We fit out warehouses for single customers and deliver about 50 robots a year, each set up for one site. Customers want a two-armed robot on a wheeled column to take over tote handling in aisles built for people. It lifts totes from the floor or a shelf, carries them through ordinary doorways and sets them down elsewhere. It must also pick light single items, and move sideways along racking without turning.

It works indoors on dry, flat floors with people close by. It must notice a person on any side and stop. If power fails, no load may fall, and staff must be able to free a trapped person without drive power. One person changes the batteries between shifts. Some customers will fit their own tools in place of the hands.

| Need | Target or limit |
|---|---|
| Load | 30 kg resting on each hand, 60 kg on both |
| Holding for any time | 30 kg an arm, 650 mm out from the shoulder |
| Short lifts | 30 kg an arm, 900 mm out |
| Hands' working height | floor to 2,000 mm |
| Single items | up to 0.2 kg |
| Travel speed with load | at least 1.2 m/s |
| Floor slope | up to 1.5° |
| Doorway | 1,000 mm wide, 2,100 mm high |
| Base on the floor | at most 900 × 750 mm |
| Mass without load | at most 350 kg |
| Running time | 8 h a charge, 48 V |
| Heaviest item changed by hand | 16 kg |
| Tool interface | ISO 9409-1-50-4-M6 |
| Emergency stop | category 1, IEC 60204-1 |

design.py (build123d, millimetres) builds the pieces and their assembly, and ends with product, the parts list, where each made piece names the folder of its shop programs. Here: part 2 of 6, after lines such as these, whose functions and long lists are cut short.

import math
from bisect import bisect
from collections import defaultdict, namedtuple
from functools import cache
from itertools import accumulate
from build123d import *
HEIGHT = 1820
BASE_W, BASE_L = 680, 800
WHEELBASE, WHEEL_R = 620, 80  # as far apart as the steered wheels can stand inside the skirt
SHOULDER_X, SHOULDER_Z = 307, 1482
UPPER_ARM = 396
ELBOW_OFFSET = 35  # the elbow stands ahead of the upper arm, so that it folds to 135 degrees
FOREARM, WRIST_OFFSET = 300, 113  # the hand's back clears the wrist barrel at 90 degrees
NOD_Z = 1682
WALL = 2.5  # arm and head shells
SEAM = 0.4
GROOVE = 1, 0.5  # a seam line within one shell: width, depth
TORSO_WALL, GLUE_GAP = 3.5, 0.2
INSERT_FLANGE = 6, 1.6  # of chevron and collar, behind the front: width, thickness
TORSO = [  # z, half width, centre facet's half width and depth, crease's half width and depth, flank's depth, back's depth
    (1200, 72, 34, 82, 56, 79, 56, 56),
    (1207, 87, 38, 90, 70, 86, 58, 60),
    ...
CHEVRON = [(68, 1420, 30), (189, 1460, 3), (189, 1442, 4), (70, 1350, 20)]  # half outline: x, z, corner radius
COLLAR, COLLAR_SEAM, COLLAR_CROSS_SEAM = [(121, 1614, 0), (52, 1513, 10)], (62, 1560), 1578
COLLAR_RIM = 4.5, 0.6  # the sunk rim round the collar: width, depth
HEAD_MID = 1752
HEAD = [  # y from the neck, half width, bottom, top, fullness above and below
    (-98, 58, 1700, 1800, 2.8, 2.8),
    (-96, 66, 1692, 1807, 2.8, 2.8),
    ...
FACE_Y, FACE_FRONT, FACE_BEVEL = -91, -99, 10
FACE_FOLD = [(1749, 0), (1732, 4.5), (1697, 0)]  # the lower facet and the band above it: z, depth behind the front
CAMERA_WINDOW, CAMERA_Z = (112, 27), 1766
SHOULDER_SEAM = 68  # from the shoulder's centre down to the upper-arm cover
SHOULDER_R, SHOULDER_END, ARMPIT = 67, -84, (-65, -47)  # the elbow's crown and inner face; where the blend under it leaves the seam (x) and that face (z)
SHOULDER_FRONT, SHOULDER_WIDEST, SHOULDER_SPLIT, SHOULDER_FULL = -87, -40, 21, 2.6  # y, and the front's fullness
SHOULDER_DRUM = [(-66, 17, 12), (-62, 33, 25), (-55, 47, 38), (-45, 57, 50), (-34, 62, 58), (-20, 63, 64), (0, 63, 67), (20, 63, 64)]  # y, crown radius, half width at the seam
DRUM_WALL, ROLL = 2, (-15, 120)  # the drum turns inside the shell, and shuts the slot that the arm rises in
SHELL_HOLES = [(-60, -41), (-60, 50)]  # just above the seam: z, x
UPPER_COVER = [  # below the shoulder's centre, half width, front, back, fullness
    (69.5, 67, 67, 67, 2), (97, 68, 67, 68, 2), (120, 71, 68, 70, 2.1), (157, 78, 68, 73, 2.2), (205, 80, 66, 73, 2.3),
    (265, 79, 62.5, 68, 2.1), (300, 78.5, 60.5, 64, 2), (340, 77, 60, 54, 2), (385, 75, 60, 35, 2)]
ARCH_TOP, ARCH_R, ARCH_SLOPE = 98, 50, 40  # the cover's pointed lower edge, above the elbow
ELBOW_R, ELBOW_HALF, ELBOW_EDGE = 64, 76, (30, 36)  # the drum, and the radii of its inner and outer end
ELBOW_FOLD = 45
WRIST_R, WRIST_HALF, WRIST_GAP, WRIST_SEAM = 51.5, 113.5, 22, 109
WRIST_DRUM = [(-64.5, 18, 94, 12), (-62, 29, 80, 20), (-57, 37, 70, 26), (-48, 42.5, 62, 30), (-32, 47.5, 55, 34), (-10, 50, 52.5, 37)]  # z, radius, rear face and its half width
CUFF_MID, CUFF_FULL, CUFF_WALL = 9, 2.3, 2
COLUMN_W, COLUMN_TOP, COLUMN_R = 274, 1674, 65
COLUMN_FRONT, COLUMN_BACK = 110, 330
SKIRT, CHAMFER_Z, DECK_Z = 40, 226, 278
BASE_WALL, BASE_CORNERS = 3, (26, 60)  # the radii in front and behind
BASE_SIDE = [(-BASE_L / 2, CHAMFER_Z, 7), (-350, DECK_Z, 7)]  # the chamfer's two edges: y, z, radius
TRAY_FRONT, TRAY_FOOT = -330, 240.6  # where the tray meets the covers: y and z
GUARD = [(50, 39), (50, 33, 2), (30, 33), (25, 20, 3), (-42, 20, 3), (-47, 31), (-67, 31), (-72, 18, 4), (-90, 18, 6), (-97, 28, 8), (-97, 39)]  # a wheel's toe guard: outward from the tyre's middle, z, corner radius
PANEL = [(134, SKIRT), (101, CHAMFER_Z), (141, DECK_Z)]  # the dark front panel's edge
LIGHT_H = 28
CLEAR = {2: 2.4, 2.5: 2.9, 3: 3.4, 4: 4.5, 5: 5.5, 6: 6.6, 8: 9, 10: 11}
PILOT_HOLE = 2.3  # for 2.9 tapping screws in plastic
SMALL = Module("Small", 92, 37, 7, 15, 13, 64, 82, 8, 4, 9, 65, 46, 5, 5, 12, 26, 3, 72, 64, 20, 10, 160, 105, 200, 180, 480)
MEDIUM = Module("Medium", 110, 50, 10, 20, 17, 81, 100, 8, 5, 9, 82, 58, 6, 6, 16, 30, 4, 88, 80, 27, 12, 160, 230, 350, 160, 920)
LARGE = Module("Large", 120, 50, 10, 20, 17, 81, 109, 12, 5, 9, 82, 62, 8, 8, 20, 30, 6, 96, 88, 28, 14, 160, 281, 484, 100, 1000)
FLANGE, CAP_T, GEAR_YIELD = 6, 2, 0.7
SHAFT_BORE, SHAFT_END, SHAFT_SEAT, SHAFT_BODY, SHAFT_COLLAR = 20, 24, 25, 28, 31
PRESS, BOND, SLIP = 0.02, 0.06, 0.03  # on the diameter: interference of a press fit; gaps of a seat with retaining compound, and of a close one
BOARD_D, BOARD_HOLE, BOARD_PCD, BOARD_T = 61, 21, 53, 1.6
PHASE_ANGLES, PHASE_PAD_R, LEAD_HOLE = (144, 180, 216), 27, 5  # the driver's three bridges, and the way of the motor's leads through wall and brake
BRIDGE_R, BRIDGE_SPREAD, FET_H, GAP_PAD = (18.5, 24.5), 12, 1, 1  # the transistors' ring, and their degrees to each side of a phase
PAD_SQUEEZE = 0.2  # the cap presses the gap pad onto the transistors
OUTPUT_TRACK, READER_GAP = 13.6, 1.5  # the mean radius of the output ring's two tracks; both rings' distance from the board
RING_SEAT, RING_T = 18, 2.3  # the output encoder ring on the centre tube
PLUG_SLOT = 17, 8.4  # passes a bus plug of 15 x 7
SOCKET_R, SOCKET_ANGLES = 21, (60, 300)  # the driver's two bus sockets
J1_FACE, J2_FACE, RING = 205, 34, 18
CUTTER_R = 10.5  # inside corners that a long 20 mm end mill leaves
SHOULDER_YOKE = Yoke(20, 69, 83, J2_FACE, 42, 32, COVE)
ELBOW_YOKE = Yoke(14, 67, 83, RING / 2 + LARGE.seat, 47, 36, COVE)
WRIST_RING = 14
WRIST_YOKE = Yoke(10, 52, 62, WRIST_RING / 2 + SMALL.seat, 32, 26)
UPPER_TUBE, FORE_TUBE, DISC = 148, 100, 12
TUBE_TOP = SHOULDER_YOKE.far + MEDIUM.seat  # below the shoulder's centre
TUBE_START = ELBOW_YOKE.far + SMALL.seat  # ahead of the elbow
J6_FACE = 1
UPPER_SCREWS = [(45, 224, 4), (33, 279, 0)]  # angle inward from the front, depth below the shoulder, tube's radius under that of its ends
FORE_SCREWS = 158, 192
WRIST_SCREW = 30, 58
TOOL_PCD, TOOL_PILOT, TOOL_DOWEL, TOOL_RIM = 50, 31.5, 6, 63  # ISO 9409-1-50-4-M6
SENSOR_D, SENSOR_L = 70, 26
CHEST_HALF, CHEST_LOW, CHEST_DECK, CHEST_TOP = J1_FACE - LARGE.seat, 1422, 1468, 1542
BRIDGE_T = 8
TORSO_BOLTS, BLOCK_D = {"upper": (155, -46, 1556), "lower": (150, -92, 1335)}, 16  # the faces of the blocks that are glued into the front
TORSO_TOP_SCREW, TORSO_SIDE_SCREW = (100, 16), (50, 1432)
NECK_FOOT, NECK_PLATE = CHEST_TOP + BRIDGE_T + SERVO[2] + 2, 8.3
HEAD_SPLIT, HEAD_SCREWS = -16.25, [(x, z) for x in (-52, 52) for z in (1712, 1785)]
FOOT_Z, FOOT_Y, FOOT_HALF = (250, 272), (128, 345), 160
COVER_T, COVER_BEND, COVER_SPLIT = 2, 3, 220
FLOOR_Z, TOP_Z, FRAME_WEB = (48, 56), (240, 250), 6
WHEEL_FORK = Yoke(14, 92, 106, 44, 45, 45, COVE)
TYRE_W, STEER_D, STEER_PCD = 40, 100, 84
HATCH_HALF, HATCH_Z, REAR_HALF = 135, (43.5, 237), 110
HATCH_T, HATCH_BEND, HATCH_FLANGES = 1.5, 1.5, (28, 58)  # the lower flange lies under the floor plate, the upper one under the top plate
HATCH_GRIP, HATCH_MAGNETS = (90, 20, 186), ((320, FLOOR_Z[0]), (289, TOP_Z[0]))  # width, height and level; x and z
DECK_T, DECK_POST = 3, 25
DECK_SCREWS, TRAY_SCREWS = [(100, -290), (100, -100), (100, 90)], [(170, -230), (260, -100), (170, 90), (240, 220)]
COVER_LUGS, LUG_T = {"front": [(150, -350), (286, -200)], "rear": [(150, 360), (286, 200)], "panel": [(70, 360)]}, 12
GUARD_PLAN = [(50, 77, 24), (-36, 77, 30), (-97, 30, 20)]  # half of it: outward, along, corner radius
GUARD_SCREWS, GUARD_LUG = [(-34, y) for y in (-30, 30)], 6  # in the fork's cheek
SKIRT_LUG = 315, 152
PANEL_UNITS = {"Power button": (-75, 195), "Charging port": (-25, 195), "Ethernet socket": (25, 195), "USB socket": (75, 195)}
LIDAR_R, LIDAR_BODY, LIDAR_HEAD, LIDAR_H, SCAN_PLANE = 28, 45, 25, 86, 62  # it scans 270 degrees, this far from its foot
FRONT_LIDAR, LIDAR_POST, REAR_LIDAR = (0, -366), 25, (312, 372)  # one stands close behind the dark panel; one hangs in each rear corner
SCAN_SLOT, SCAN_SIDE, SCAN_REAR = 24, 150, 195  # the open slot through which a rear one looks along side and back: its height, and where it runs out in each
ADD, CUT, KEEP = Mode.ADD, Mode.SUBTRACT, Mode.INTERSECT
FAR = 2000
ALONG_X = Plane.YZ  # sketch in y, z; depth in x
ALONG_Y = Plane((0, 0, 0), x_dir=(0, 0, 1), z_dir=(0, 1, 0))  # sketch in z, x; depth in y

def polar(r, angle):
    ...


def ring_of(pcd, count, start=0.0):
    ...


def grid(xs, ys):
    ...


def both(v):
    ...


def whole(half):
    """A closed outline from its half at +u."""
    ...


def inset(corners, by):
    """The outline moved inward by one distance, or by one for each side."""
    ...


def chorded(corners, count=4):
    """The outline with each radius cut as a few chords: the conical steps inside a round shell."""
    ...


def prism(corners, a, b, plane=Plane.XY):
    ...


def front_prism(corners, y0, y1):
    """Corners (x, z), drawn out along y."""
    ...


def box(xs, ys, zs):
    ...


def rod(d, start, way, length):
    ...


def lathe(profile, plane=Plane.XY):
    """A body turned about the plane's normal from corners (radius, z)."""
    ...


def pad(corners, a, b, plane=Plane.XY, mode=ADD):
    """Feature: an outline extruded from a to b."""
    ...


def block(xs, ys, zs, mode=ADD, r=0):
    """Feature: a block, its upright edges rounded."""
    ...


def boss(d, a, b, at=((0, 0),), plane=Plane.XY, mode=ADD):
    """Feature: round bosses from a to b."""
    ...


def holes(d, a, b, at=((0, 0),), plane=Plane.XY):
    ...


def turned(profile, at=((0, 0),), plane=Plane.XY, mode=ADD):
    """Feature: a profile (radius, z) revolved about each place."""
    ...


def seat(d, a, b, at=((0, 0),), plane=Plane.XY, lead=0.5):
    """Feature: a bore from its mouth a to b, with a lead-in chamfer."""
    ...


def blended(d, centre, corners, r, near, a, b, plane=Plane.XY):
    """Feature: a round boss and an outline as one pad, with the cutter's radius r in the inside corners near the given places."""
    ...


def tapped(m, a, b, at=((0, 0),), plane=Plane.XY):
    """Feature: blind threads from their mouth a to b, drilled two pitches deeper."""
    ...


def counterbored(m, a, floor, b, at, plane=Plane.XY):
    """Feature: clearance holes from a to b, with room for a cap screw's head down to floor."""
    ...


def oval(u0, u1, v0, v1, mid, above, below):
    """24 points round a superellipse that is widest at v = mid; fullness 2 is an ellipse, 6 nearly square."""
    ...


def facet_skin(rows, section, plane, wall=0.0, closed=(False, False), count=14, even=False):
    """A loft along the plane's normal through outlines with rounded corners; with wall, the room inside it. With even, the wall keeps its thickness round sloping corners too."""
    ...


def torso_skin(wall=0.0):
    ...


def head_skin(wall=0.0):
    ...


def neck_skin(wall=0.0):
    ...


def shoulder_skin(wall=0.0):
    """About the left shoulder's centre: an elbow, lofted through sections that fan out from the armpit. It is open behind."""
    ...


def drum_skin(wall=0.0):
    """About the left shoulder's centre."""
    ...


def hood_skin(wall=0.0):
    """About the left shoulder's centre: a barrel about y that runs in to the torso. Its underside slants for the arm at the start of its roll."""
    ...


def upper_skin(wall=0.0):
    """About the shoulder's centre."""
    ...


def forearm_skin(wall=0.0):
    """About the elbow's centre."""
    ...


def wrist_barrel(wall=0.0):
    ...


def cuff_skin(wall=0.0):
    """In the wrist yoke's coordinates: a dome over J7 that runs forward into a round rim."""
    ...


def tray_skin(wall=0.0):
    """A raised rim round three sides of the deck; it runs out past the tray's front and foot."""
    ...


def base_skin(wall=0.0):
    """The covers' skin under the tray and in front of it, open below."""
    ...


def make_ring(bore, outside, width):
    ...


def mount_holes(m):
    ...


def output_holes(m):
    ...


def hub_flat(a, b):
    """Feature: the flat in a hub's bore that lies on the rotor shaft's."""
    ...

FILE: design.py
@cache
def make_brake_disc(m):
    """Its hub stands between the shaft's shoulder and the encoder ring."""
    disc, front, back = m.brake_pcd / 2 - 5.5, -m.back, 2 - m.back - m.brake
    with BuildPart() as rotor:
        turned([(SHAFT_END / 2, front - 1), (15, front - 1), (15, front - 2), (disc, front - 2), (disc, front - 4.5), (15, front - 4.5), (15, back), (SHAFT_END / 2, back)])
        hub_flat(back, front - 1)
    return rotor.part


@cache
def make_motor_encoder():
    """z = 0 is the shaft's end. It clears the output's ring by 1.2 along the axis and 1.5 across."""
    bore, face = (SHAFT_END + SLIP) / 2, READER_GAP - 5.5
    with BuildPart() as ring:
        turned([(bore, 2), (18, 2), (18, -0.7), (23, -0.7), (23, face), (17.5, face), (17.5, -0.5), (11, -0.5), (11, 0), (bore, 0)])
    return ring.part


@cache
def make_output_encoder():
    with BuildPart() as ring:
        boss(32, 0, RING_T)
        holes(RING_SEAT, 0, RING_T)
    return ring.part


@cache
def make_driver_board():
    with BuildPart() as board:
        boss(BOARD_D, 0, BOARD_T)
        holes(BOARD_HOLE, 0, BOARD_T)
        holes(3.2, 0, BOARD_T, ring_of(BOARD_PCD, 3))
    return board.part


def over_bridges(a, b):
    """Feature: an arc that covers the driver's six transistors."""
    start, sweep = PHASE_ANGLES[0] - BRIDGE_SPREAD, PHASE_ANGLES[-1] - PHASE_ANGLES[0] + 2 * BRIDGE_SPREAD
    with BuildSketch(Plane.XZ.rotated((0, 0, start))) as section:
        with Locations((sum(BRIDGE_R) / 2, (a + b) / 2)):
            Rectangle(BRIDGE_R[1] - BRIDGE_R[0], b - a)
    revolve(section.sketch, Axis.Z, sweep)


@cache
def make_gap_pad():
    with BuildPart() as sheet:
        over_bridges(FET_H - PAD_SQUEEZE, FET_H + GAP_PAD - PAD_SQUEEZE)
    return sheet.part


@cache
def make_module_cap(m):
    """The driver's heat sink, screwed down on the housing's rim. z = 0 is the board's upper face; the cable and both plugs pass through it."""
    top = m.length - m.board - BOARD_T
    inside = top - CAP_T
    with BuildPart() as cap:
        boss(m.can - 1, inside, top)
        over_bridges(FET_H + GAP_PAD - PAD_SQUEEZE, inside)
        boss(6.4, 0, inside, ring_of(BOARD_PCD, 3))
        holes(CLEAR[3], 0, top, ring_of(BOARD_PCD, 3))
        holes(BOARD_HOLE, 0, top)
        for angle in SOCKET_ANGLES:
            pad([(SOCKET_R + u, v, 3.3) for u, v in ((-5, -9), (5, -9), (5, 9), (-5, 9))], 0, top, Plane.XY.rotated((0, 0, angle)), CUT)
    return cap.part


# ================================================================ links
def output_face(m, plane, thick, used=range(8), dowel=None, over=0):
    """Feature: where a link lies on a module's output, the plane's normal pointing into the link."""
    seat(m.pilot, 0, thick, plane=plane)
    counterbored(m.out_bolt, thick + over, m.grip, 0, [output_holes(m)[k] for k in used], plane)
    holes(m.dowel, 0, dowel or thick, [(-m.out_pcd / 2, 0)], plane)


def ring_face(m, plane, thick):
    """Feature: where a module's flange lies on a link, the plane's normal pointing out of the link."""
    seat(m.can, 0, -thick, plane=plane)
    holes(m.bolt, -thick, 0, mount_holes(m), plane)


def teardrop(r, reach, half):
    """Corners of an outline round the origin at radius r that runs out to (reach, +-half)."""
    lean = math.asin(r / math.hypot(reach, half)) - math.atan2(half, reach)
    back = half + (reach + r) * math.tan(lean)
    return [(reach, -half), (reach, half), (-r, back, r - 1e-9), (-r, -back, r - 1e-9)]


def yoke_plate(y):
    """The plane of a yoke's plate, its normal pointing into the yoke from outside; +x points away from the cheek."""
    return Plane((y.far, 0, -y.centre), x_dir=(0, 0, -1), z_dir=(-1, 0, 0))


def yoke_body(y, r):
    """Feature: a cheek of radius r on one axis and a plate on the next, square to each other."""
    toe = y.near - y.cove
    pad([(y.far, -y.root), (y.far, y.root), *teardrop(r, toe, y.root)[1:], (toe, -y.root)], 0, y.cheek)
    plate = Plane((y.near, 0, -y.centre), x_dir=(0, 0, 1), z_dir=(1, 0, 0))
    pad([(y.centre + y.cheek, -y.root), (y.centre + y.cheek, y.root), *teardrop(y.radius, y.centre, y.root)[1:], (y.centre, -y.root)], -y.cove, y.far - y.near, plate)
    if y.cove:
        pad([(toe - 1, 0), (y.near, 0, y.cove), (y.near, -FAR), (toe - 1, -FAR)], *both(FAR), Plane.XZ, CUT)


def plug_slot(at, a, b, plane=Plane.XY):
    """Feature: a slot along the plane's x that passes a bus plug."""
    with BuildSketch(plane.offset(a)) as sketch:
        with Locations(at):
            SlotOverall(*PLUG_SLOT)
    extrude(sketch.sketch, b - a, dir=plane.z_dir, mode=CUT)


J1_PLANE = Plane((J1_FACE - SHOULDER_X, 0, 0), x_dir=(0, 0, -1), z_dir=(1, 0, 0))
J1_SCREWS = 1, 2, 3, 4, 5, 6  # the other two lie behind the ring
BRACKET_FOOT = SHOULDER_END, -62, 24  # where the ring runs into the hub: from, to, thickness


@cache
def make_shoulder_bracket():
    """From J1's output to J2's housing: x outward, z forward, about the shoulder's centre."""
    r, start, ring = LARGE.out / 2, J1_FACE - SHOULDER_X, J2_FACE - LARGE.seat
    with BuildPart() as bracket:
        boss(2 * r, start, -72, plane=ALONG_X)
        block((BRACKET_FOOT[0], -72), both(r), (ring, 0))  # the foot's cheeks run up to the hub's full width
        for s in both(1):  # room for the shoulder drum at -15 degrees
            pad([(-72, s * 6), (-82.5, s * (r + 2)), (-60, s * (r + 2)), (-60, s * 6)], ring, r + 1, mode=CUT)
        pad([(-u, v, *rest) for u, v, *rest in teardrop(LARGE.d / 2, 72, r)], ring - RING, ring)
        block(BRACKET_FOOT[:2], both(r), (ring - BRACKET_FOOT[2], ring))
        ring_face(LARGE, Plane.XY.offset(ring), RING)
        output_face(LARGE, J1_PLANE, -72 - start, J1_SCREWS, 7)
    return bracket.part


DRUM_SCREWS = grid([54], both(22))


@cache
def make_shoulder_yoke():
    y = SHOULDER_YOKE
    with BuildPart() as yoke:
        yoke_body(y, LARGE.out / 2)
        output_face(LARGE, Plane.XY, y.cheek)
        output_face(MEDIUM, yoke_plate(y), y.far - y.near, dowel=7, over=y.cove)
        plug_slot((y.near - 1 - PLUG_SLOT[0] / 2, 0), -y.cove, y.cheek)
        tapped(3, y.cheek, y.cheek - 9, DRUM_SCREWS)
    return yoke.part


def tube_profile(m, length, waist):
    """The outside of a limb's tube, from the module's end."""
    r, end = m.d / 2, 16
    run = end + 1.5 * (r - waist)
    return [(r - 0.5, 0), (r, -0.5), (r, -end), (waist, -run), (waist, run - length), (r, end - length), (r, 0.5 - length), (r - 0.5, -length)]


def limb_tube(m, length):
    """Feature: a tube with a ring of screws in each end."""
    bore = m.can / 2
    turned([*tube_profile(m, length, bore + 4), (bore + 0.5, -length), (bore, 0.5 - length), (bore, -0.5), (bore + 0.5, 0)])
    tapped(m.bolt, 0, -m.bite - 2, mount_holes(m))
    tapped(m.bolt, -length, m.bite + 2 - length, mount_holes(m))


def upper_screws():
    """Each cover screw's place on the upper-arm tube (+x inward), its way out, and the tube's wall there."""
    for angle, down, under in UPPER_SCREWS:
        r = MEDIUM.can / 2 + 4 if under else MEDIUM.d / 2
        for s in both(1):
            way = Vector(*polar(1, s * (90 - angle)))
            yield way * r + Vector(0, 0, TUBE_TOP - down), way, r - MEDIUM.can / 2


@cache
def make_upper_arm_tube():
    with BuildPart() as tube:
        limb_tube(MEDIUM, UPPER_TUBE)
        for at, way, wall in upper_screws():
            holes(3, -wall - 0.5, 0.5, plane=Plane(at, z_dir=way))
    return tube.part


@cache
def make_forearm_tube():
    with BuildPart() as tube:
        limb_tube(SMALL, FORE_TUBE)
        holes(3, -SMALL.d, SMALL.d, [(0, TUBE_START - s) for s in FORE_SCREWS], ALONG_X)
    return tube.part


def tube_cap(m, z):
    """Feature: the disc that closes a limb's tube at z, with a spigot above it."""
    r = m.can / 2 - 0.05
    boss(m.d, z - DISC, z)
    turned([(0, z), (r, z), (r, z + 2.5), (r - 0.5, z + 3), (0, z + 3)])
    holes(CLEAR[m.bolt], z - DISC, z, mount_holes(m))


ELBOW_DISC = UPPER_ARM - TUBE_TOP - UPPER_TUBE
ELBOW_CABLE = 27, 0
BAND_SCREWS = grid(both(30), [-27])


@cache
def make_elbow_bracket():
    """Closes the upper-arm tube and carries J4: about the tube's axis, at the elbow's height."""
    top, r = ELBOW_DISC - DISC, ELBOW_R
    with BuildPart() as bracket:
        tube_cap(MEDIUM, ELBOW_DISC)
        web = [(52, top + 1), (52, top), (40, top, CUTTER_R), (16, -16), (-40, 0), (-40, top, CUTTER_R), (-52, top), (-52, top + 1)]
        blended(2 * r, (-ELBOW_OFFSET, 0), web, CUTTER_R, [(-40, r), (24, 20)], *both(RING / 2), ALONG_X)
        ring_face(LARGE, Plane((RING / 2, -ELBOW_OFFSET, 0), x_dir=(0, -1, 0), z_dir=(1, 0, 0)), RING)
        holes(20, top, ELBOW_DISC + 3, [(s * ELBOW_CABLE[0], 0) for s in both(1)])
        holes(3, top, ELBOW_DISC + 3, BAND_SCREWS)
    return bracket.part


ELBOW_COVER_SCREWS, ELBOW_COVER_H = grid([50], both(20)), ELBOW_YOKE.cheek + 9


@cache
def make_elbow_yoke():
    y = ELBOW_YOKE
    with BuildPart() as yoke:
        yoke_body(y, LARGE.out / 2)
        output_face(LARGE, Plane.XY, y.cheek)
        output_face(SMALL, yoke_plate(y), y.far - y.near)
        plug_slot((y.near - 1 - PLUG_SLOT[0] / 2, 0), -y.cove, y.cheek)
        holes(3, 0, y.cheek, ELBOW_COVER_SCREWS)
    return yoke.part


WRIST_DISC = FOREARM - TUBE_START - FORE_TUBE
J6_SEAT, WRIST_FOOT = J6_FACE - SMALL.seat, 34


@cache
def make_wrist_bracket():
    """Closes the forearm tube and carries J6: x outward, z toward the elbow, about the wrist's centre."""
    top, ring, half = WRIST_DISC - DISC, (J6_SEAT - WRIST_RING, J6_SEAT), WRIST_FOOT
    with BuildPart() as bracket:
        blended(SMALL.d, (0, 0), [(ring[0], -half), (0, -half), (0, half), (ring[0], half)], CUTTER_R, grid([-30], both(half)), top, WRIST_DISC)
        tube_cap(SMALL, WRIST_DISC)
        pad([(v, u, *rest) for u, v, *rest in teardrop(SMALL.d / 2, top, half)], *ring, ALONG_X)
        ring_face(SMALL, Plane((J6_SEAT, 0, 0), x_dir=(0, 0, -1), z_dir=(1, 0, 0)), WRIST_RING)
        holes(40, top, WRIST_DISC + 3)
        plug_slot((0, top - 9), *ring, ALONG_X)
    return bracket.part


J6_PLANE = Plane((0, 0, J6_FACE), x_dir=(1, 0, 0), z_dir=(0, 0, 1))
WRIST_HUB = 13


@cache
def make_wrist_link():
    """From J6's output to J7's housing: x forward, z outward, about the wrist's centre."""
    hub, reach = (J6_FACE, J6_FACE + WRIST_HUB), WRIST_OFFSET - SMALL.d / 2 - 1.5
    x, s = WRIST_SCREW
    with BuildPart() as link:
        pad(teardrop(SMALL.out / 2, reach, 24), *hub)
        boss(SMALL.d, *both(WRIST_RING / 2), [(0, WRIST_OFFSET)], ALONG_Y)
        pad([(-x - 5, s - 5, 4), (x + 5, s - 5, 4), (SMALL.d / 2 - 2, WRIST_OFFSET - 10), (2 - SMALL.d / 2, WRIST_OFFSET - 10)], *both(WRIST_RING / 2), ALONG_Y)
        output_face(SMALL, J6_PLANE, WRIST_HUB)
        ring_face(SMALL, Plane((WRIST_OFFSET, WRIST_RING / 2, 0), x_dir=(1, 0, 0), z_dir=(0, 1, 0)), WRIST_RING)
        holes(CLEAR[3], *both(WRIST_RING / 2), grid(both(x), [s]), ALONG_Y)
    return link.part


def tool_holes():
    return ring_of(TOOL_PCD, 4, 45)


YOKE_CAP_SCREWS, CUFF_SCREWS = grid([42], both(15)), grid(both(14), [-6])


@cache
def make_wrist_yoke():
    y = WRIST_YOKE
    with BuildPart() as yoke:
        yoke_body(y, SMALL.out / 2)
        output_face(SMALL, Plane.XY, y.cheek)
        seat(TOOL_PILOT, 0, y.far - y.near, plane=yoke_plate(y))
        counterbored(6, y.far - y.near, 4, 0, tool_holes(), yoke_plate(y))
        holes(TOOL_DOWEL, 0, y.far - y.near, [(-TOOL_PCD / 2, 0)], yoke_plate(y))
        holes(2.5, 0, y.cheek, YOKE_CAP_SCREWS)
        holes(2.5, y.near, y.far, CUFF_SCREWS, ALONG_X)
    return yoke.part


@cache
def make_force_sensor():
    """The robot's side is z = 0, with spigot and pin; the tool's side is a robot flange to ISO 9409-1-50-4-M6: 63 h8, with recess and pin hole."""
    p, recess, rim = TOOL_PILOT / 2 - 0.02, TOOL_PILOT / 2, TOOL_RIM / 2
    with BuildPart() as sensor:
        turned([(9, -3), (p - 0.5, -3), (p, -2.5), (p, 0), (SENSOR_D / 2, 0, -1), (SENSOR_D / 2, SENSOR_L - 6, -1), (rim, SENSOR_L - 6), (rim, SENSOR_L, -0.5),
                (recess + 0.5, SENSOR_L), (recess, SENSOR_L - 0.5), (recess, SENSOR_L - 6), (9, SENSOR_L - 6)])
        boss(TOOL_DOWEL - 0.02, -4, 0, [(-TOOL_PCD / 2, 0)])
        holes(TOOL_DOWEL, SENSOR_L - 7, SENSOR_L, [(-TOOL_PCD / 2, 0)])
        holes(6, 0, 11, tool_holes())
        holes(6, SENSOR_L - 11, SENSOR_L, tool_holes())
    return sensor.part


# ================================================================ shells
def screw_post(at, way, m=3, floor=3, reach=150):
    """A post that stands on the face at `at` and runs out along way, and the well and hole of its screw."""
    at, way = Vector(at), Vector(way).normalized()
    well = {2.5: 5.5, 3: 6.6, 4: 8.6, 5: 10.5}[m]
    r = CLEAR[m] / 2
    return rod(well + 3.6, at, way, reach), lathe([(0, -1), (r, -1), (r, floor), (well / 2, floor), (well / 2, reach + 1), (0, reach + 1)], Plane(at, z_dir=way))


def tapping_boss(at, way, reach=150):
    """A boss that takes a 2.9 tapping screw, and its pilot hole."""
    at, way = Vector(at), Vector(way).normalized()
    return rod(8, at, way, reach), rod(PILOT_HOLE, at - way, way, 12)


def shell(outer, room, posts=(), cuts=()):
    """Feature: a skin less its room, with posts left standing in the room."""
    add(outer)
    add(room.cut(*(post for post, _ in posts)) if posts else room, mode=CUT)
    for tool in [*(hole for _, hole in posts), *cuts]:
        add(tool, mode=CUT)


def other_hand(part, plane=Plane.YZ):
    with BuildPart() as copy:
        add(part)
        mirror(about=plane, mode=Mode.REPLACE)
    return copy.part


def behind(y):
    return box(both(FAR), (y, FAR), both(FAR))


def ahead(y):
    return box(both(FAR), (-FAR, y), both(FAR))


# ---------------------------------------------------------------- torso, about its own upright axis
def chevron_prism(by=0.0):
    return front_prism(inset(whole(CHEVRON), by), -200, -30)


def collar_prism(by=0.0):
    return front_prism(inset(whole(COLLAR), by), -200, 0)


def torso_openings():
    return [rod(LARGE.out + 6, (J1_FACE - 20, 0, SHOULDER_Z), (1, 0, 0), 80), rod(LARGE.out + 6, (20 - J1_FACE, 0, SHOULDER_Z), (-1, 0, 0), 80), rod(72, (0, 0, 1570), (0, 0, 1), 40)]


@cache
def make_torso_front():
    """A shell of even wall, with a window each for chevron and collar."""
    with BuildPart() as front:
        shell(torso_skin() - behind(0), torso_skin(TORSO_WALL), cuts=[chevron_prism(), front_prism(whole(COLLAR), -200, 1), *torso_openings()[:2]])
    return front.part


@cache
def make_torso_block_left(level):
    """Glued into the front; it takes a tapping screw from the back."""
    x, y, z = TORSO_BOLTS[level]
    with BuildPart() as lug:
        boss(BLOCK_D, y - 50, y, [(z, x)], ALONG_Y)
        add(torso_skin(TORSO_WALL + GLUE_GAP), mode=KEEP)
        holes(PILOT_HOLE, y - 50, y, [(z, x)], ALONG_Y)
    return lug.part


def make_torso_block_right(level):
    return other_hand(make_torso_block_left(level))


@cache
def make_torso_back_left():
    x, y = TORSO_TOP_SCREW
    pillars = [screw_post(at, (0, 1, 0), reach=200) for at in TORSO_BOLTS.values()]
    posts = [screw_post((x, y, CHEST_TOP + BRIDGE_T), (0, 0, 1), 4), screw_post((CHEST_HALF, *TORSO_SIDE_SCREW), (1, 0, 0), 4)]
    with BuildPart() as back:
        add(torso_skin() & box((SEAM / 2, FAR), (SEAM, FAR), (TORSO[2][0], FAR)))
        add(torso_skin(TORSO_WALL).cut(*(post for post, _ in pillars + posts)), mode=CUT)
        add([post - behind(2 * SEAM) for post, _ in pillars])
        for tool in [*(hole for _, hole in pillars + posts), *torso_openings()]:
            add(tool, mode=CUT)
        add(front_prism([(-9, 1190), (128, 1190), (128, 1394, 20), (-9, 1394)], 14, 120), mode=CUT)  # the way in of the waist bracket and the trunk
        add([front_prism([(24, z, 1.9), (96, z, 1.9), (96, z + 4, 1.9), (24, z + 4, 1.9)], 60, 120) for z in range(1490, 1540, 12)], mode=CUT)  # vents and speaker slots
    return back.part


def make_torso_back_right():
    return other_hand(make_torso_back_left())


def torso_insert(window):
    """Feature: a plug that fills its window flush with the front, and a flange that is glued behind it."""
    width, thick = INSERT_FLANGE
    add(window(0.3) & torso_skin())
    add(window(-width) & torso_skin(TORSO_WALL + GLUE_GAP))
    add(torso_skin(TORSO_WALL + GLUE_GAP + thick), mode=CUT)


@cache
def make_chevron():
    with BuildPart() as insert:
        torso_insert(chevron_prism)
        block(both(CHEVRON[1][0] + 0.5), both(FAR), both(FAR), KEEP)  # no flange at its tips
    return insert.part


@cache
def make_collar():
    with BuildPart() as insert:
        torso_insert(collar_prism)
        seams = [box([x + u for u in both(GROOVE[0] / 2)], (-200, 0), (COLLAR_SEAM[1], COLLAR[0][1])) for x in both(COLLAR_SEAM[0])]
        seams.append(box(both(COLLAR_SEAM[0]), (-200, -50), (COLLAR_CROSS_SEAM, COLLAR_CROSS_SEAM + GROOVE[0])))
        add(collar_prism() - collar_prism(COLLAR_RIM[0]) + seams - torso_skin(COLLAR_RIM[1]), mode=CUT)
        add(torso_openings()[2], mode=CUT)
    return insert.part


# ---------------------------------------------------------------- head and neck, about the torso's axis
def neck_sweep():
    """The room that the neck needs as the head nods."""
    edge = [(35 * math.cos(t) + d * math.sin(t), NOD_Z + 35 * math.sin(t) - d * math.cos(t)) for t in [math.radians(41)] for d in (22, 110)]
    return prism([*edge, *((-y, z) for y, z in reversed(edge))], *both(50), ALONG_X)


def camera_window(by):
    w, h = CAMERA_WINDOW[0] / 2 - by, CAMERA_WINDOW[1] / 2 - by
    return [(x, CAMERA_Z + z, h - 0.01) for x, z in ((-w, -h), (w, -h), (w, h), (-w, h))]


@cache
def make_head_front():
    bosses = [tapping_boss((x, HEAD_SPLIT - 2, z), (0, -1, 0), 62) for x, z in HEAD_SCREWS]
    webbed = [(post + box((x, 2 * x), (-80, HEAD_SPLIT - 4), (z - 1, z + 1)), hole) for (post, hole), (x, z) in zip(bosses, HEAD_SCREWS)]
    with BuildPart() as front:
        shell(head_skin() & box(both(FAR), (FACE_Y, HEAD_SPLIT - SEAM / 2), (0, FAR)), head_skin(WALL) - ahead(FACE_Y + WALL), webbed, [neck_sweep()])
        add(front_prism([(x, z, 26) for x, z in ((-60, 1706), (60, 1706), (60, 1796), (-60, 1796))], -120, FACE_Y + WALL + 0.5), mode=CUT)
    return front.part


def face_skin(wall=0.0):
    """A bevelled rim round a flat, into which the lower facet is folded."""
    _, half, low, high, *fullness = next(row for row in HEAD if row[0] == FACE_Y)

    def rim(y, by):
        net = oval(by - half, half - by, low + by, high - by, HEAD_MID - (HEIGHT - high) / 8, *fullness)
        return Plane.XZ.offset(-y) * Wire([Edge.make_spline(net[3:] + net[:3], periodic=True, parameters=list(range(25)))])
    rise = (FACE_Y - FACE_FRONT) / FACE_BEVEL
    under, top = wall * math.hypot(1, 1 / rise), FACE_FRONT + wall
    plate = Solid.make_loft([rim(y, under + (FACE_Y - y) / rise) for y in (FACE_Y + 0.2 * wall, top)], ruled=True)
    fold = [(top + depth, z) for z, depth in FACE_FOLD]
    pocket = Solid.extrude(Face(rim(FACE_FRONT - 1, FACE_BEVEL + 1 - 0.8 * wall)), (0, FACE_BEVEL, 0))
    return plate - (pocket & prism([(FACE_FRONT - 2, fold[0][1]), *fold, (FACE_FRONT - 2, fold[-1][1])], *both(100), ALONG_X))


@cache
def make_face_plate():
    with BuildPart() as face:
        shell(face_skin(), face_skin(WALL), cuts=[front_prism(camera_window(0), -120, -60)])
    return face.part


@cache
def make_head_back():
    posts = [screw_post((x, HEAD_SPLIT + 2, z), (0, 1, 0)) for x, z in HEAD_SCREWS]
    with BuildPart() as back:
        shell(head_skin() - ahead(HEAD_SPLIT + SEAM / 2), head_skin(WALL), posts, [neck_sweep()])
    return back.part


CAMERA_BACK, CAMERA_SCREWS = -72, 22.5
NOD_SERVO_SCREWS = grid(both(6), (NOD_Z + 12, NOD_Z + 28))


@cache
def make_head_frame():
    """Carries the pitch servo, the camera and both shells."""
    y = HEAD_SPLIT - 2, HEAD_SPLIT + 2
    with BuildPart() as frame:
        add(front_prism(whole([(16, NOD_Z + 7, 3), (58, 1708, 5), (58, 1791, 5)]), *y))
        boss(11, CAMERA_BACK, y[0], grid([CAMERA_Z], both(CAMERA_SCREWS)), ALONG_Y)
        counterbored(3, y[1], CAMERA_BACK + 4, CAMERA_BACK, grid([CAMERA_Z], both(CAMERA_SCREWS)), ALONG_Y)
        holes(CLEAR[3], *y, [(z, x) for x, z in HEAD_SCREWS], ALONG_Y)
        holes(CLEAR[2.5], *y, [(z, x) for x, z in NOD_SERVO_SCREWS], ALONG_Y)
        holes(24, *y, [(1740, 0)], ALONG_Y)
    return frame.part


NECK_SCREWS = [(-17, 0), (0, -17)]


@cache
def make_neck_cover():
    floor = NECK_FOOT + NECK_PLATE
    with BuildPart() as cover:
        shell(neck_skin(), neck_skin(WALL) - box((-FAR, 6), (-FAR, 6), (floor, floor + 3)))
        holes(24, floor, floor + 3)
        holes(CLEAR[3], floor, floor + 3, NECK_SCREWS)
    return cover.part


# ---------------------------------------------------------------- shoulder, about its centre
DRUM_POSTS = [(x, -J2_FACE - SHOULDER_YOKE.cheek, -down) for down, x in DRUM_SCREWS]
HOOD_POSTS = [(x, LARGE.seat - J2_FACE + RING, z) for x, z in (mount_holes(LARGE)[4], mount_holes(LARGE)[7])]
SHELL_SCREWS = [(x, SHOULDER_SPLIT, 56) for x in (-72, -52)]  # from behind, so that none shows in front


def arm_slot():
    """The room that the arm rises in. It lies behind the shell's front, which stays whole."""
    r = UPPER_COVER[0][1] + 2
    fan = [(0, 0), *(polar(150, ROLL[0] - 90 + k * (ROLL[1] - ROLL[0]) / 3) for k in range(4))]
    ends = rod(2 * r - 1.2, (0, 0, 0), (0, 0, -1), 150), prism(whole([(r - 0.6, 0.5 - r, 56), (r - 0.6, r)]), -150, 0)
    return [front_prism(fan, 0.5 - r, r), *(Rot(0, -angle, 0) * end for angle, end in zip(ROLL, ends))]


@cache
def make_shoulder_shell_left():
    """One piece from the torso to the upper arm; it turns with J1."""
    back, hub = SHOULDER_SPLIT - SEAM, LARGE.out / 2 + 1
    with BuildPart() as cover:
        shell(shoulder_skin(), shoulder_skin(WALL), cuts=arm_slot())
        pad([(-hub, -hub, hub - 1e-9), (FAR, -hub), (FAR, hub), (-hub, hub, hub - 1e-9)], SHOULDER_END - 1, SHOULDER_END + WALL + 1, ALONG_X, CUT)
        for x, _, z in SHELL_SCREWS:
            add(front_prism([(x - 4, z - 4, 4 - 1e-9), (x + 4, z - 4, 4 - 1e-9), (x + 4, SHOULDER_R - 1), (x - 4, SHOULDER_R - 1)], back - 16, back - 0.2))
            holes(PILOT_HOLE, back - 13, back, [(z, x)], ALONG_Y)
        holes(3, SHOULDER_FRONT, SHOULDER_DRUM[0][0], SHELL_HOLES, ALONG_Y)
    return cover.part


def make_shoulder_shell_right():
    return other_hand(make_shoulder_shell_left())


@cache
def make_shoulder_drum():
    low = -SHOULDER_SEAM
    with BuildPart() as cover:
        shell(drum_skin() - box(both(FAR), both(FAR), (-FAR, low)), drum_skin(DRUM_WALL), [screw_post(at, (0, -1, 0)) for at in DRUM_POSTS])
        for s in both(1):  # the floor on each side of the yoke
            add(rod(132, (0, 0, low - 0.9), (0, 0, 1), 2.1) & prism([(-24, -FAR), (70, -FAR), (70, low + 0.2), (20, low + 0.2), (20, 0), (-24, 0)], *sorted((s * 39, s * 70)), ALONG_X))
    return cover.part

@cache
def make_shoulder_hood_left():
    """The shell's back, over J2's motor."""
    posts = [screw_post(at, (0, 1, 0), 5) for at in HOOD_POSTS] + [screw_post(Vector(at) - Y * (SEAM + 0.2), (0, 1, 0)) for at in SHELL_SCREWS]
    with BuildPart() as cover:
        shell(hood_skin(), hood_skin(WALL), posts, [rod(LARGE.can + 1, (0, 0, 0), (0, 1, 0), LARGE.length - J2_FACE + 2)])
        add([make_ring(CLEAR[3], 7.6, 1).moved(Plane(Vector(at) - Y * (SEAM + 0.2), z_dir=Y).location) for at in SHELL_SCREWS])
        foot = LARGE.seat - J2_FACE + BRACKET_FOOT[2]
        block((SHOULDER_END - 1, SHOULDER_END + WALL + 1), (0, foot + 1), both(LARGE.out / 2 + 1), CUT)  # a notch for the bracket's foot
    return cover.part


def make_shoulder_hood_right():
    return other_hand(make_shoulder_hood_left())


# ---------------------------------------------------------------- upper arm, about the shoulder's centre
def elbow_drum(by=0.0):
    """About the left elbow's centre."""
    r, inner, outer = ELBOW_R + by, -ELBOW_HALF - by, ELBOW_YOKE.centre + ELBOW_COVER_H + by
    return lathe([(0, inner), (r, inner, ELBOW_EDGE[0] + by), (r, outer, ELBOW_EDGE[1] + by), (0, outer)], Plane((0, 0, 0), x_dir=(0, 0, -1), z_dir=(1, 0, 0)))


def elbow_nose(by=0.0):
    """The outline round the elbow yoke's cheek."""
    y = ELBOW_YOKE
    return [(u, v, *(rest or [8 + by])) for u, v, *rest in teardrop(LARGE.out / 2 + 3.2 + by, y.far + 3 + by, y.root + 3.2 + by)]


def elbow_sweep():
    """The cover's arch, and the room that the elbow needs from straight to 135 degrees."""
    slope, wide, side = math.radians(ARCH_SLOPE), 90, ELBOW_OFFSET - 2
    tip = ARCH_TOP + ARCH_R / math.cos(slope) - ARCH_R
    arch = front_prism([(-wide, -20), (wide, -20), (wide, tip - wide * math.tan(slope)), (0, tip, ARCH_R), (-wide, tip - wide * math.tan(slope))], -100, side + 30)
    tail = prism([(-100, -20), (ELBOW_R + 16, -20), (side, 47, 40), (side - 40, 47), (-100, 47)], *both(100), ALONG_X)
    nose = Rot(180 - ELBOW_FOLD, 0, 0) * prism(elbow_nose(1.5), ELBOW_YOKE.centre - 4, 100, ALONG_X)
    return [Pos(0, -ELBOW_OFFSET, -UPPER_ARM) * tool for tool in (arch & ahead(side), tail, elbow_drum(1.5), nose)]


def upper_posts():
    return [(Vector(-at.X, at.Y, at.Z - TUBE_TOP), Vector(-way.X, way.Y, 0), wall) for at, way, wall in upper_screws()]


@cache
def upper_cover():
    posts = [screw_post(at - way, way, floor=5) for at, way, _ in upper_posts()]
    tube = lathe([(0, -TUBE_TOP), *((r, z - TUBE_TOP) for r, z in tube_profile(MEDIUM, UPPER_TUBE, MEDIUM.can / 2 + 4)), (0, -TUBE_TOP - UPPER_TUBE)])
    with BuildPart() as cover:
        shell(upper_skin(), upper_skin(WALL), posts, [*elbow_sweep(), tube])
        holes(4, -80, 0, [(-77, 48)], ALONG_Y)  # a small hole at the seam
    return cover.part


@cache
def make_upper_arm_front_left():
    with BuildPart() as cover:
        add(upper_cover() - behind(3 - SEAM / 2))
    return cover.part


def make_upper_arm_front_right():
    return other_hand(make_upper_arm_front_left())


@cache
def make_upper_arm_back_left():
    with BuildPart() as cover:
        add(upper_cover() - ahead(3 + SEAM / 2))
    return cover.part


def make_upper_arm_back_right():
    return other_hand(make_upper_arm_back_left())


# ---------------------------------------------------------------- elbow
CUP_SCREWS = [mount_holes(LARGE)[k] for k in (0, 11, 5, 6)]


@cache
def make_elbow_cup():
    """Covers J4's motor; z = 0 is the bracket's face, and the cable comes in through a notch on either side."""
    r, high, edge = ELBOW_R, ELBOW_HALF - RING / 2, ELBOW_EDGE[0]
    with BuildPart() as cup:
        shell(lathe([(0, 0), (r, 0), (r, high, edge), (0, high)]), lathe(chorded([(0, -1), (r - WALL, -1), (r - WALL, high - WALL, edge - WALL), (0, high - WALL)])),
              [screw_post((*at, 0), (0, 0, 1), 5) for at in CUP_SCREWS])
        holes(LARGE.can + 0.6, 0, LARGE.length - LARGE.seat - RING + 3)
        for s in both(1):
            block((-38, -18), (s * 45, s * 70), (-1, 26), CUT)
    return cup.part


@cache
def make_elbow_cover():
    """On the elbow yoke, in its coordinates: a dome over J4's reducer and a nose over the cheek."""
    y, low, high = ELBOW_YOKE, 1 - LARGE.seat, ELBOW_COVER_H

    def body(wall):
        r = ELBOW_R - wall
        with BuildPart() as solid:
            pad(elbow_nose(-wall), -wall, high - wall - 0.4)
            fillet(solid.edges().group_by(Axis.Z)[-1], 7 - wall)
            dome = [(0, low - wall), (r, low - wall), (r, high - wall, ELBOW_EDGE[1] - wall), (0, high - wall)]
            turned(chorded(dome) if wall else dome)
        return solid.part
    with BuildPart() as cover:
        shell(body(0), body(WALL), [screw_post((*at, y.cheek), (0, 0, 1)) for at in ELBOW_COVER_SCREWS])
        block((y.near - 1, y.far + 4), both(60), (-5, 0.5), CUT)
        block((y.near - 1, y.far + 1), both(y.root + 0.5), (-5, y.cheek + 0.5), CUT)
        block((30, y.near), both(y.root + 2), (low - 1, 0.5), CUT)
    return cover.part


@cache
def make_elbow_band():
    """Shuts the upper arm under its arch, from the tube's end down to the drum; about the elbow's centre. The folded forearm lies just clear of its slope."""
    top, foot, slope = ELBOW_DISC - DISC, ELBOW_R + 3.5, (SMALL.d / 2 + 5) * math.sqrt(2)
    wall = prism([(slope - top, top), (slope + 3 - top, top), (slope + 3 - foot, foot, 8), (24, foot - 4), (24, slope - 24)], *both(100), ALONG_X)
    posts = [screw_post((x, y + ELBOW_OFFSET, top), (0, 0, -1), reach=top - ELBOW_R + 2) for x, y in BAND_SCREWS]
    with BuildPart() as band:
        add(wall & (Pos(0, ELBOW_OFFSET, UPPER_ARM) * upper_skin(WALL + 0.8)))
        add([post for post, _ in posts])
        add([rod(2 * ELBOW_R + 2, (-100, 0, 0), (1, 0, 0), 200), *(hole for _, hole in posts)], mode=CUT)
        pad([(slope - top, top), (24, slope - 24), (-40, 40)], *both(100), ALONG_X, CUT)
        block(both(RING / 2 + 0.4), (ELBOW_OFFSET - 41, 30), (0, top), CUT)  # for the bracket's web
    return band.part


# ---------------------------------------------------------------- forearm and wrist
@cache
def make_forearm_cover():
    """About the elbow's centre: the half at +x, with one side of the wrist barrel. The other half is its mirror image."""
    tube = SMALL.can / 2 + 4
    posts = [screw_post((tube - 1, -s, 0), (1, 0, 0), floor=5.5) for s in FORE_SCREWS]
    half = box((SEAM / 2, FAR), both(FAR), both(FAR))
    with BuildPart() as cover:
        add(forearm_skin() & half)
        add(wrist_barrel() & half)
        add(forearm_skin(WALL).cut(*(post for post, _ in posts)) - ahead(8 - FOREARM), mode=CUT)
        add(wrist_barrel(WALL), mode=CUT)
        add([hole for _, hole in posts], mode=CUT)
        pad([(u - FOREARM, *rest) for u, *rest in teardrop(SMALL.d / 2 + 0.5, WRIST_DISC - DISC, WRIST_FOOT + 0.5)], -J6_SEAT, WRIST_RING - J6_SEAT + 0.5, ALONG_X, CUT)
        holes(2 * tube, -TUBE_START - FORE_TUBE, -TUBE_START, plane=ALONG_Y)
        holes(2 * WRIST_R + 2, -1, WRIST_GAP, [(-FOREARM, 0)], ALONG_X)
        block((-1, WRIST_GAP), (-FOREARM, 41.5 - FOREARM), both(70), CUT)
        turned([(r, WRIST_SEAM + u) for r, u in ((WRIST_R - 1.2, 0), (WRIST_R + 1, 0), (WRIST_R + 1, GROOVE[0]), (WRIST_R - 1.2, GROOVE[0]))], [(-FOREARM, 0)], ALONG_X, CUT)  # the end cap's seam
    return cover.part


def make_forearm_cover_mirrored():
    return other_hand(make_forearm_cover())


@cache
def wrist_cover():
    """About the wrist's centre: a collar between the barrel's halves, and round J7 a drum with a domed underside."""
    x, s = WRIST_SCREW
    top, thin = WRIST_YOKE.centre - 2, 2.2

    def plan(r, rear, half):
        return whole([(half, -rear, 5), (r, 0.28 * r - WRIST_OFFSET, 0.5 * r), (r, -WRIST_OFFSET - r, 0.97 * r)])

    def body(wall):
        with BuildPart() as solid:
            add(facet_skin([*WRIST_DRUM, (top, *WRIST_DRUM[-1][1:])], plan, Plane.XY, wall, (True, True), 22))
            boss(2 * (WRIST_R - 0.5 - wall), *both(WRIST_GAP - 1 + wall), plane=ALONG_X)
            block(both(WRIST_GAP - 1 - wall), (-66, -20), both(40 - wall))
        return solid.part
    posts = [screw_post((u, -s, -WRIST_RING / 2), (0, 0, -1)) for u in both(x)] + [tapping_boss((u, -s, WRIST_RING / 2), (0, 0, 1), 30) for u in both(x)]
    with BuildPart() as cover:
        shell(body(0), body(thin), posts)
        holes(SMALL.d + 1, top - 2 * thin, top + 1, [(0, -WRIST_OFFSET)])
        add(prism([(-x - 5.4, -s + 5.4, 4), (x + 5.4, -s + 5.4, 4), (44.6, 10 - WRIST_OFFSET), (-44.6, 10 - WRIST_OFFSET)], *both(WRIST_RING / 2)), mode=CUT)
        block(both(x + 8), (1 - s, 8 - s), both(WRIST_RING / 2), CUT)
    return cover.part


@cache
def make_wrist_cover_upper():
    with BuildPart() as cover:
        add(wrist_cover() & box(both(FAR), both(FAR), (SEAM / 2, FAR)))
    return cover.part


@cache
def make_wrist_cover_lower_left():
    with BuildPart() as cover:
        add(wrist_cover() & box(both(FAR), both(FAR), (-FAR, -SEAM / 2)))
        add(front_prism([(-20, -36), (-81, -36, 2), (-81, -10, 2), (-73, -10, 2), (-73, -28, 2), (-20, -28)], -55, -49.5))
    return cover.part


def make_wrist_cover_lower_right():
    return other_hand(make_wrist_cover_lower_left())


@cache
def make_wrist_cap():
    """On the wrist yoke, in its coordinates: it shuts J7's top and leads the cable to the hand."""
    y = WRIST_YOKE
    with BuildPart() as cap:
        shell(cuff_skin() & box((-FAR, y.near - SEAM), both(FAR), (-1.2, FAR)), cuff_skin(CUFF_WALL), [screw_post((*at, y.cheek), (0, 0, 1), 2.5, 4) for at in YOKE_CAP_SCREWS])
    return cap.part


@cache
def make_wrist_cuff():
    """On the wrist yoke, in its coordinates: the round rim from which the hand comes out. It guards the force sensor and its lead."""
    y = WRIST_YOKE
    ears = [prism([(u - 5, z - 4, 3), (u + 5, z - 4, 3), (u + 5, FAR), (u - 5, FAR)], y.far, y.far + 3, ALONG_X) for u, z in CUFF_SCREWS]
    with BuildPart() as cuff:
        shell(cuff_skin() & box((y.near, FAR), both(FAR), both(FAR)), cuff_skin(CUFF_WALL).cut(*ears))
        holes(CLEAR[2.5], y.far, y.far + 3, CUFF_SCREWS, ALONG_X)
    return cuff.part


# ---------------------------------------------------------------- base
def panel_runs():
    """The front panel's three flats (start, end, half width at each) on its outer face, and the two bends between them."""
    (y0, z0, r), (y1, z1, _) = BASE_SIDE[:2]
    slope = math.atan2(z1 - z0, y1 - y0)
    low = SKIRT + LIGHT_H + SEAM
    first, second = r * math.tan((math.pi / 2 - slope) / 2), r * math.tan(slope / 2)
    up, knee, brow = Vector(0, math.cos(slope), math.sin(slope)), Vector(0, y0, z0), Vector(0, y1, z1)
    half = [PANEL[0][0] + (PANEL[1][0] - PANEL[0][0]) * (low - SKIRT) / (CHAMFER_Z - SKIRT), PANEL[1][0], PANEL[2][0]]
    runs = [(Vector(0, y0, low), knee - Vector(0, 0, first), *half[:2]), (knee + up * first, brow - up * second, *half[1:]), (brow + Vector(0, second), Vector(0, TRAY_FRONT - SEAM, z1), half[2], half[2])]
    return runs, (90 - math.degrees(slope), math.degrees(slope))


def panel_solid(deep, grow, out=0.0):
    """The front panel, from `out` outside the skin to `deep` inside it, its edges square to it; grow widens it."""
    (runs, turns), r = panel_runs(), BASE_SIDE[0][2]
    solids = []
    for k, (a, b, w0, w1) in enumerate(runs):
        way = (b - a).normalized()
        plane = Plane(a, x_dir=(1, 0, 0), z_dir=Vector(1, 0, 0).cross(way))
        solids.append(prism(whole([(w0 + grow, 0), (w1 + grow, (b - a).length + out * (k == 2))]), -deep, out, plane))
        if k < 2:
            edge = Face(Wire.make_polygon([b + Vector(x, 0, 0) + plane.z_dir * n for x, n in ((-w1 - grow, -deep), (w1 + grow, -deep), (w1 + grow, out), (-w1 - grow, out))]))
            solids.append(Solid.revolve(edge, turns[k], Axis(b - plane.z_dir * r, (-1, 0, 0))))
    return solids[0].fuse(*solids[1:]).clean()


@cache
def make_front_panel():
    """Black acrylic that passes the lidar's infrared."""
    with BuildPart() as panel:
        add(panel_solid(BASE_WALL, 0))
    return panel.part


def diffuser_outline(grow):
    return whole([(PANEL[0][0] + grow, SKIRT - grow), (PANEL[0][0] + grow + (PANEL[1][0] - PANEL[0][0]) * LIGHT_H / (CHAMFER_Z - SKIRT), SKIRT + LIGHT_H + grow)])


@cache
def make_diffuser():
    with BuildPart() as strip:
        add(front_prism(diffuser_outline(0), -BASE_L / 2, BASE_WALL - BASE_L / 2))
    return strip.part


def top_lug(x, y):
    """A tab from the nearer wall to the underside of the frame's top plate."""
    level = TOP_Z[0] - LUG_T, TOP_Z[0]
    if abs(y) > 300:
        return box((x - 10, x + 10), (y - math.copysign(8, y), math.copysign(FAR, y)), level)
    return box((x - 8, FAR), (y - 10, y + 10), level)


def scan_slot(wall=0.0):
    """The fan that the left rear lidar looks through; with wall, the lining that shuts it off from the wheel."""
    (x, y), z = REAR_LIDAR, TOP_Z[0] - SCAN_PLANE
    centre = Vector(x - 5, y - 5)
    side, rear = (centre + (Vector(end) - centre) * 1.3 for end in ((BASE_W / 2, SCAN_SIDE), (SCAN_REAR, BASE_L / 2)))
    fan = [(centre.X, centre.Y), (side.X, side.Y), (BASE_L, side.Y), (BASE_L, BASE_L), (rear.X, BASE_L), (rear.X, rear.Y)]
    return prism(inset(fan, -wall), z - SCAN_SLOT / 2 - wall, z + SCAN_SLOT / 2 + wall)


def base_part(room, lugs, skirt=None, scanned=False):
    """Feature: what lies in room of the base's skin, with its lugs."""
    tabs = [top_lug(*at) for at in lugs] + ([box((skirt[0] - 8, FAR), (skirt[1] - 9, skirt[1] + 9), (FLOOR_Z[1], FLOOR_Z[1] + LUG_T))] if skirt else [])
    add(base_skin() & room)
    add(base_skin(BASE_WALL).cut(*tabs, *[scan_slot(BASE_WALL)] * scanned), mode=CUT)
    if scanned:
        add(scan_slot(), mode=CUT)
    holes(3.3, TOP_Z[0] - LUG_T, TOP_Z[0], lugs)
    if skirt:
        holes(3.3, FLOOR_Z[1], FLOOR_Z[1] + LUG_T, [skirt])


@cache
def make_front_cover_left():
    """From the dark panel round the corner to the hatch."""
    front, end, seam = -BASE_L / 2 + BASE_WALL, -HATCH_HALF - SEAM, TRAY_FRONT - SEAM
    with BuildPart() as cover:
        base_part(prism([(-FAR, 0), (end, 0), (end, TOP_Z[0]), (seam, TOP_Z[0]), (seam, FAR), (-FAR, FAR)], 80, FAR, ALONG_X), COVER_LUGS["front"], (SKIRT_LUG[0], -SKIRT_LUG[1]))
        add(panel_solid(BASE_WALL + 0.2, SEAM, 1), mode=CUT)
        add(front_prism(diffuser_outline(SEAM), -FAR, front + 0.2), mode=CUT)
        (x0, _), (x1, _) = PANEL[:2]
        top = CHAMFER_Z - 8
        x1 = x0 + (x1 - x0) * (top - SKIRT) / (CHAMFER_Z - SKIRT)
        add(front_prism([(x0 - 10, SKIRT), (x0 + 12, SKIRT), (x1 + 12, top), (x1 - 10, top)], front, front + 3))  # the ledge that panel and diffuser are taped to
    return cover.part


def make_front_cover_right():
    return other_hand(make_front_cover_left())


@cache
def make_rear_cover_left():
    """From the hatch round the corner to the rear panel."""
    with BuildPart() as cover:
        base_part(box((REAR_HALF + SEAM, FAR), (HATCH_HALF + SEAM, FAR), (0, TOP_Z[0])), COVER_LUGS["rear"], SKIRT_LUG, scanned=True)
        add(Pos(*REAR_LIDAR) * Rot(0, 0, 45) * box(both(80), both(LIDAR_R + 2), (TOP_Z[0] - LIDAR_H - 2, FAR)), mode=CUT)  # the lidar's corner
    return cover.part


def make_rear_cover_right():
    return other_hand(make_rear_cover_left())


@cache
def make_rear_panel():
    with BuildPart() as cover:
        base_part(box(both(REAR_HALF), (200, FAR), (0, TOP_Z[0])), mirrored(COVER_LUGS["panel"]))
        holes(22.5, BASE_L / 2 - 5, BASE_L / 2, [(z, x) for x, z in PANEL_UNITS.values()], ALONG_Y)
        add([front_prism([(u, v, 2.4) for u, v in ((-80, z), (80, z), (80, z + 5), (-80, z + 5))], 380, FAR) for z in range(80, 150, 14)], mode=CUT)  # vents
    return cover.part


BAY = COLUMN_W / 2 + 1, COLUMN_BACK + 1, 6  # the tray's opening for column and deck: half width, end, corner radius


@cache
def make_tray():
    """Deck, side walls and rear wall in one skin. It slides round the column from behind."""
    with BuildPart() as tray:
        shell(tray_skin() & box(both(FAR), (TRAY_FRONT, FAR), (TRAY_FOOT, FAR)), tray_skin(BASE_WALL))
        pad(whole([(BAY[0], -BASE_L), BAY]), DECK_Z - 2 * BASE_WALL, DECK_Z + 1, mode=CUT)
        holes(CLEAR[4], DECK_Z - BASE_WALL, DECK_Z, mirrored(TRAY_SCREWS))
    return tray.part


@cache
def make_wheel_guard():
    """About the foot of a left wheel: it hangs on the fork's cheek, turns with it, and keeps toes and cords from the tyre."""
    cheek, axle = -WHEEL_FORK.centre - WHEEL_FORK.cheek, Plane((0, 0, WHEEL_R), x_dir=(0, 0, -1), z_dir=(1, 0, 0))
    screws = [(y, WHEEL_R + z) for z, y in GUARD_SCREWS]
    with BuildPart() as guard:
        add(front_prism(GUARD, -100, 100))
        pad([*GUARD_PLAN, *((x, -y, r) for x, y, r in reversed(GUARD_PLAN))], 0, WHEEL_R, mode=KEEP)
        pad(whole([(38, GUARD[0][1] - 1), (38, screws[0][1] + 7, 7), (22, screws[0][1] + 7, 7), (14, GUARD[0][1] + 2)]), cheek - GUARD_LUG, cheek, ALONG_X)
        turned([(0, cheek), (53, cheek), (53, cheek + WHEEL_FORK.cheek + 8), (58, cheek + WHEEL_FORK.cheek + 8), (58, -TYRE_W / 2 - 3), (WHEEL_R + 3, -TYRE_W / 2 - 3), (WHEEL_R + 3, TYRE_W / 2 + 3),
                (58, TYRE_W / 2 + 3), (58, 60), (0, 60)], plane=axle, mode=CUT)
        holes(CLEAR[5], cheek - GUARD_LUG, cheek, screws, ALONG_X)
    return guard.part


def hatch_grip():
    width, height, z = HATCH_GRIP
    return whole([(width / 2, z - height / 2, 8), (width / 2, z + height / 2, 8)])


@cache
def make_hatch():
    """A battery's hatch: a steel channel about the middle of a side, at the skin's outer face."""
    (low, high), (under, over), t, r = HATCH_Z, HATCH_FLANGES, HATCH_T, HATCH_BEND
    with BuildPart() as hatch:
        add(front_prism([(-under, low), (0, low, r + t), (0, high, r + t), (-over, high), (-over, high - t), (-t, high - t, r), (-t, low + t, r), (-under, low + t)], *both(HATCH_HALF)))
        pad(hatch_grip(), -5, 1, ALONG_X, CUT)
    return hatch.part


@cache
def make_deck():
    """The lid over the electrics, from the dark panel to the column."""
    with BuildPart() as deck:
        block(both(BAY[0] - SEAM), (TRAY_FRONT, COLUMN_FRONT - 1), both(DECK_T / 2), r=2)
        holes(CLEAR[4], *both(DECK_T / 2), mirrored(DECK_SCREWS))
    return deck.part


# ---------------------------------------------------------------- column
COVER_Z = FOOT_Z[1] + 1, COLUMN_TOP - COLUMN_R


def channel(web, tips):
    """The plan of a bent cover, from the outside of its web to the tips of its flanges."""
    t, x = math.copysign(COVER_T, tips - web), COLUMN_W / 2
    return whole([(x, web, COVER_BEND + COVER_T), (x, tips), (x - COVER_T, tips), (x - COVER_T, web + t, COVER_BEND)])
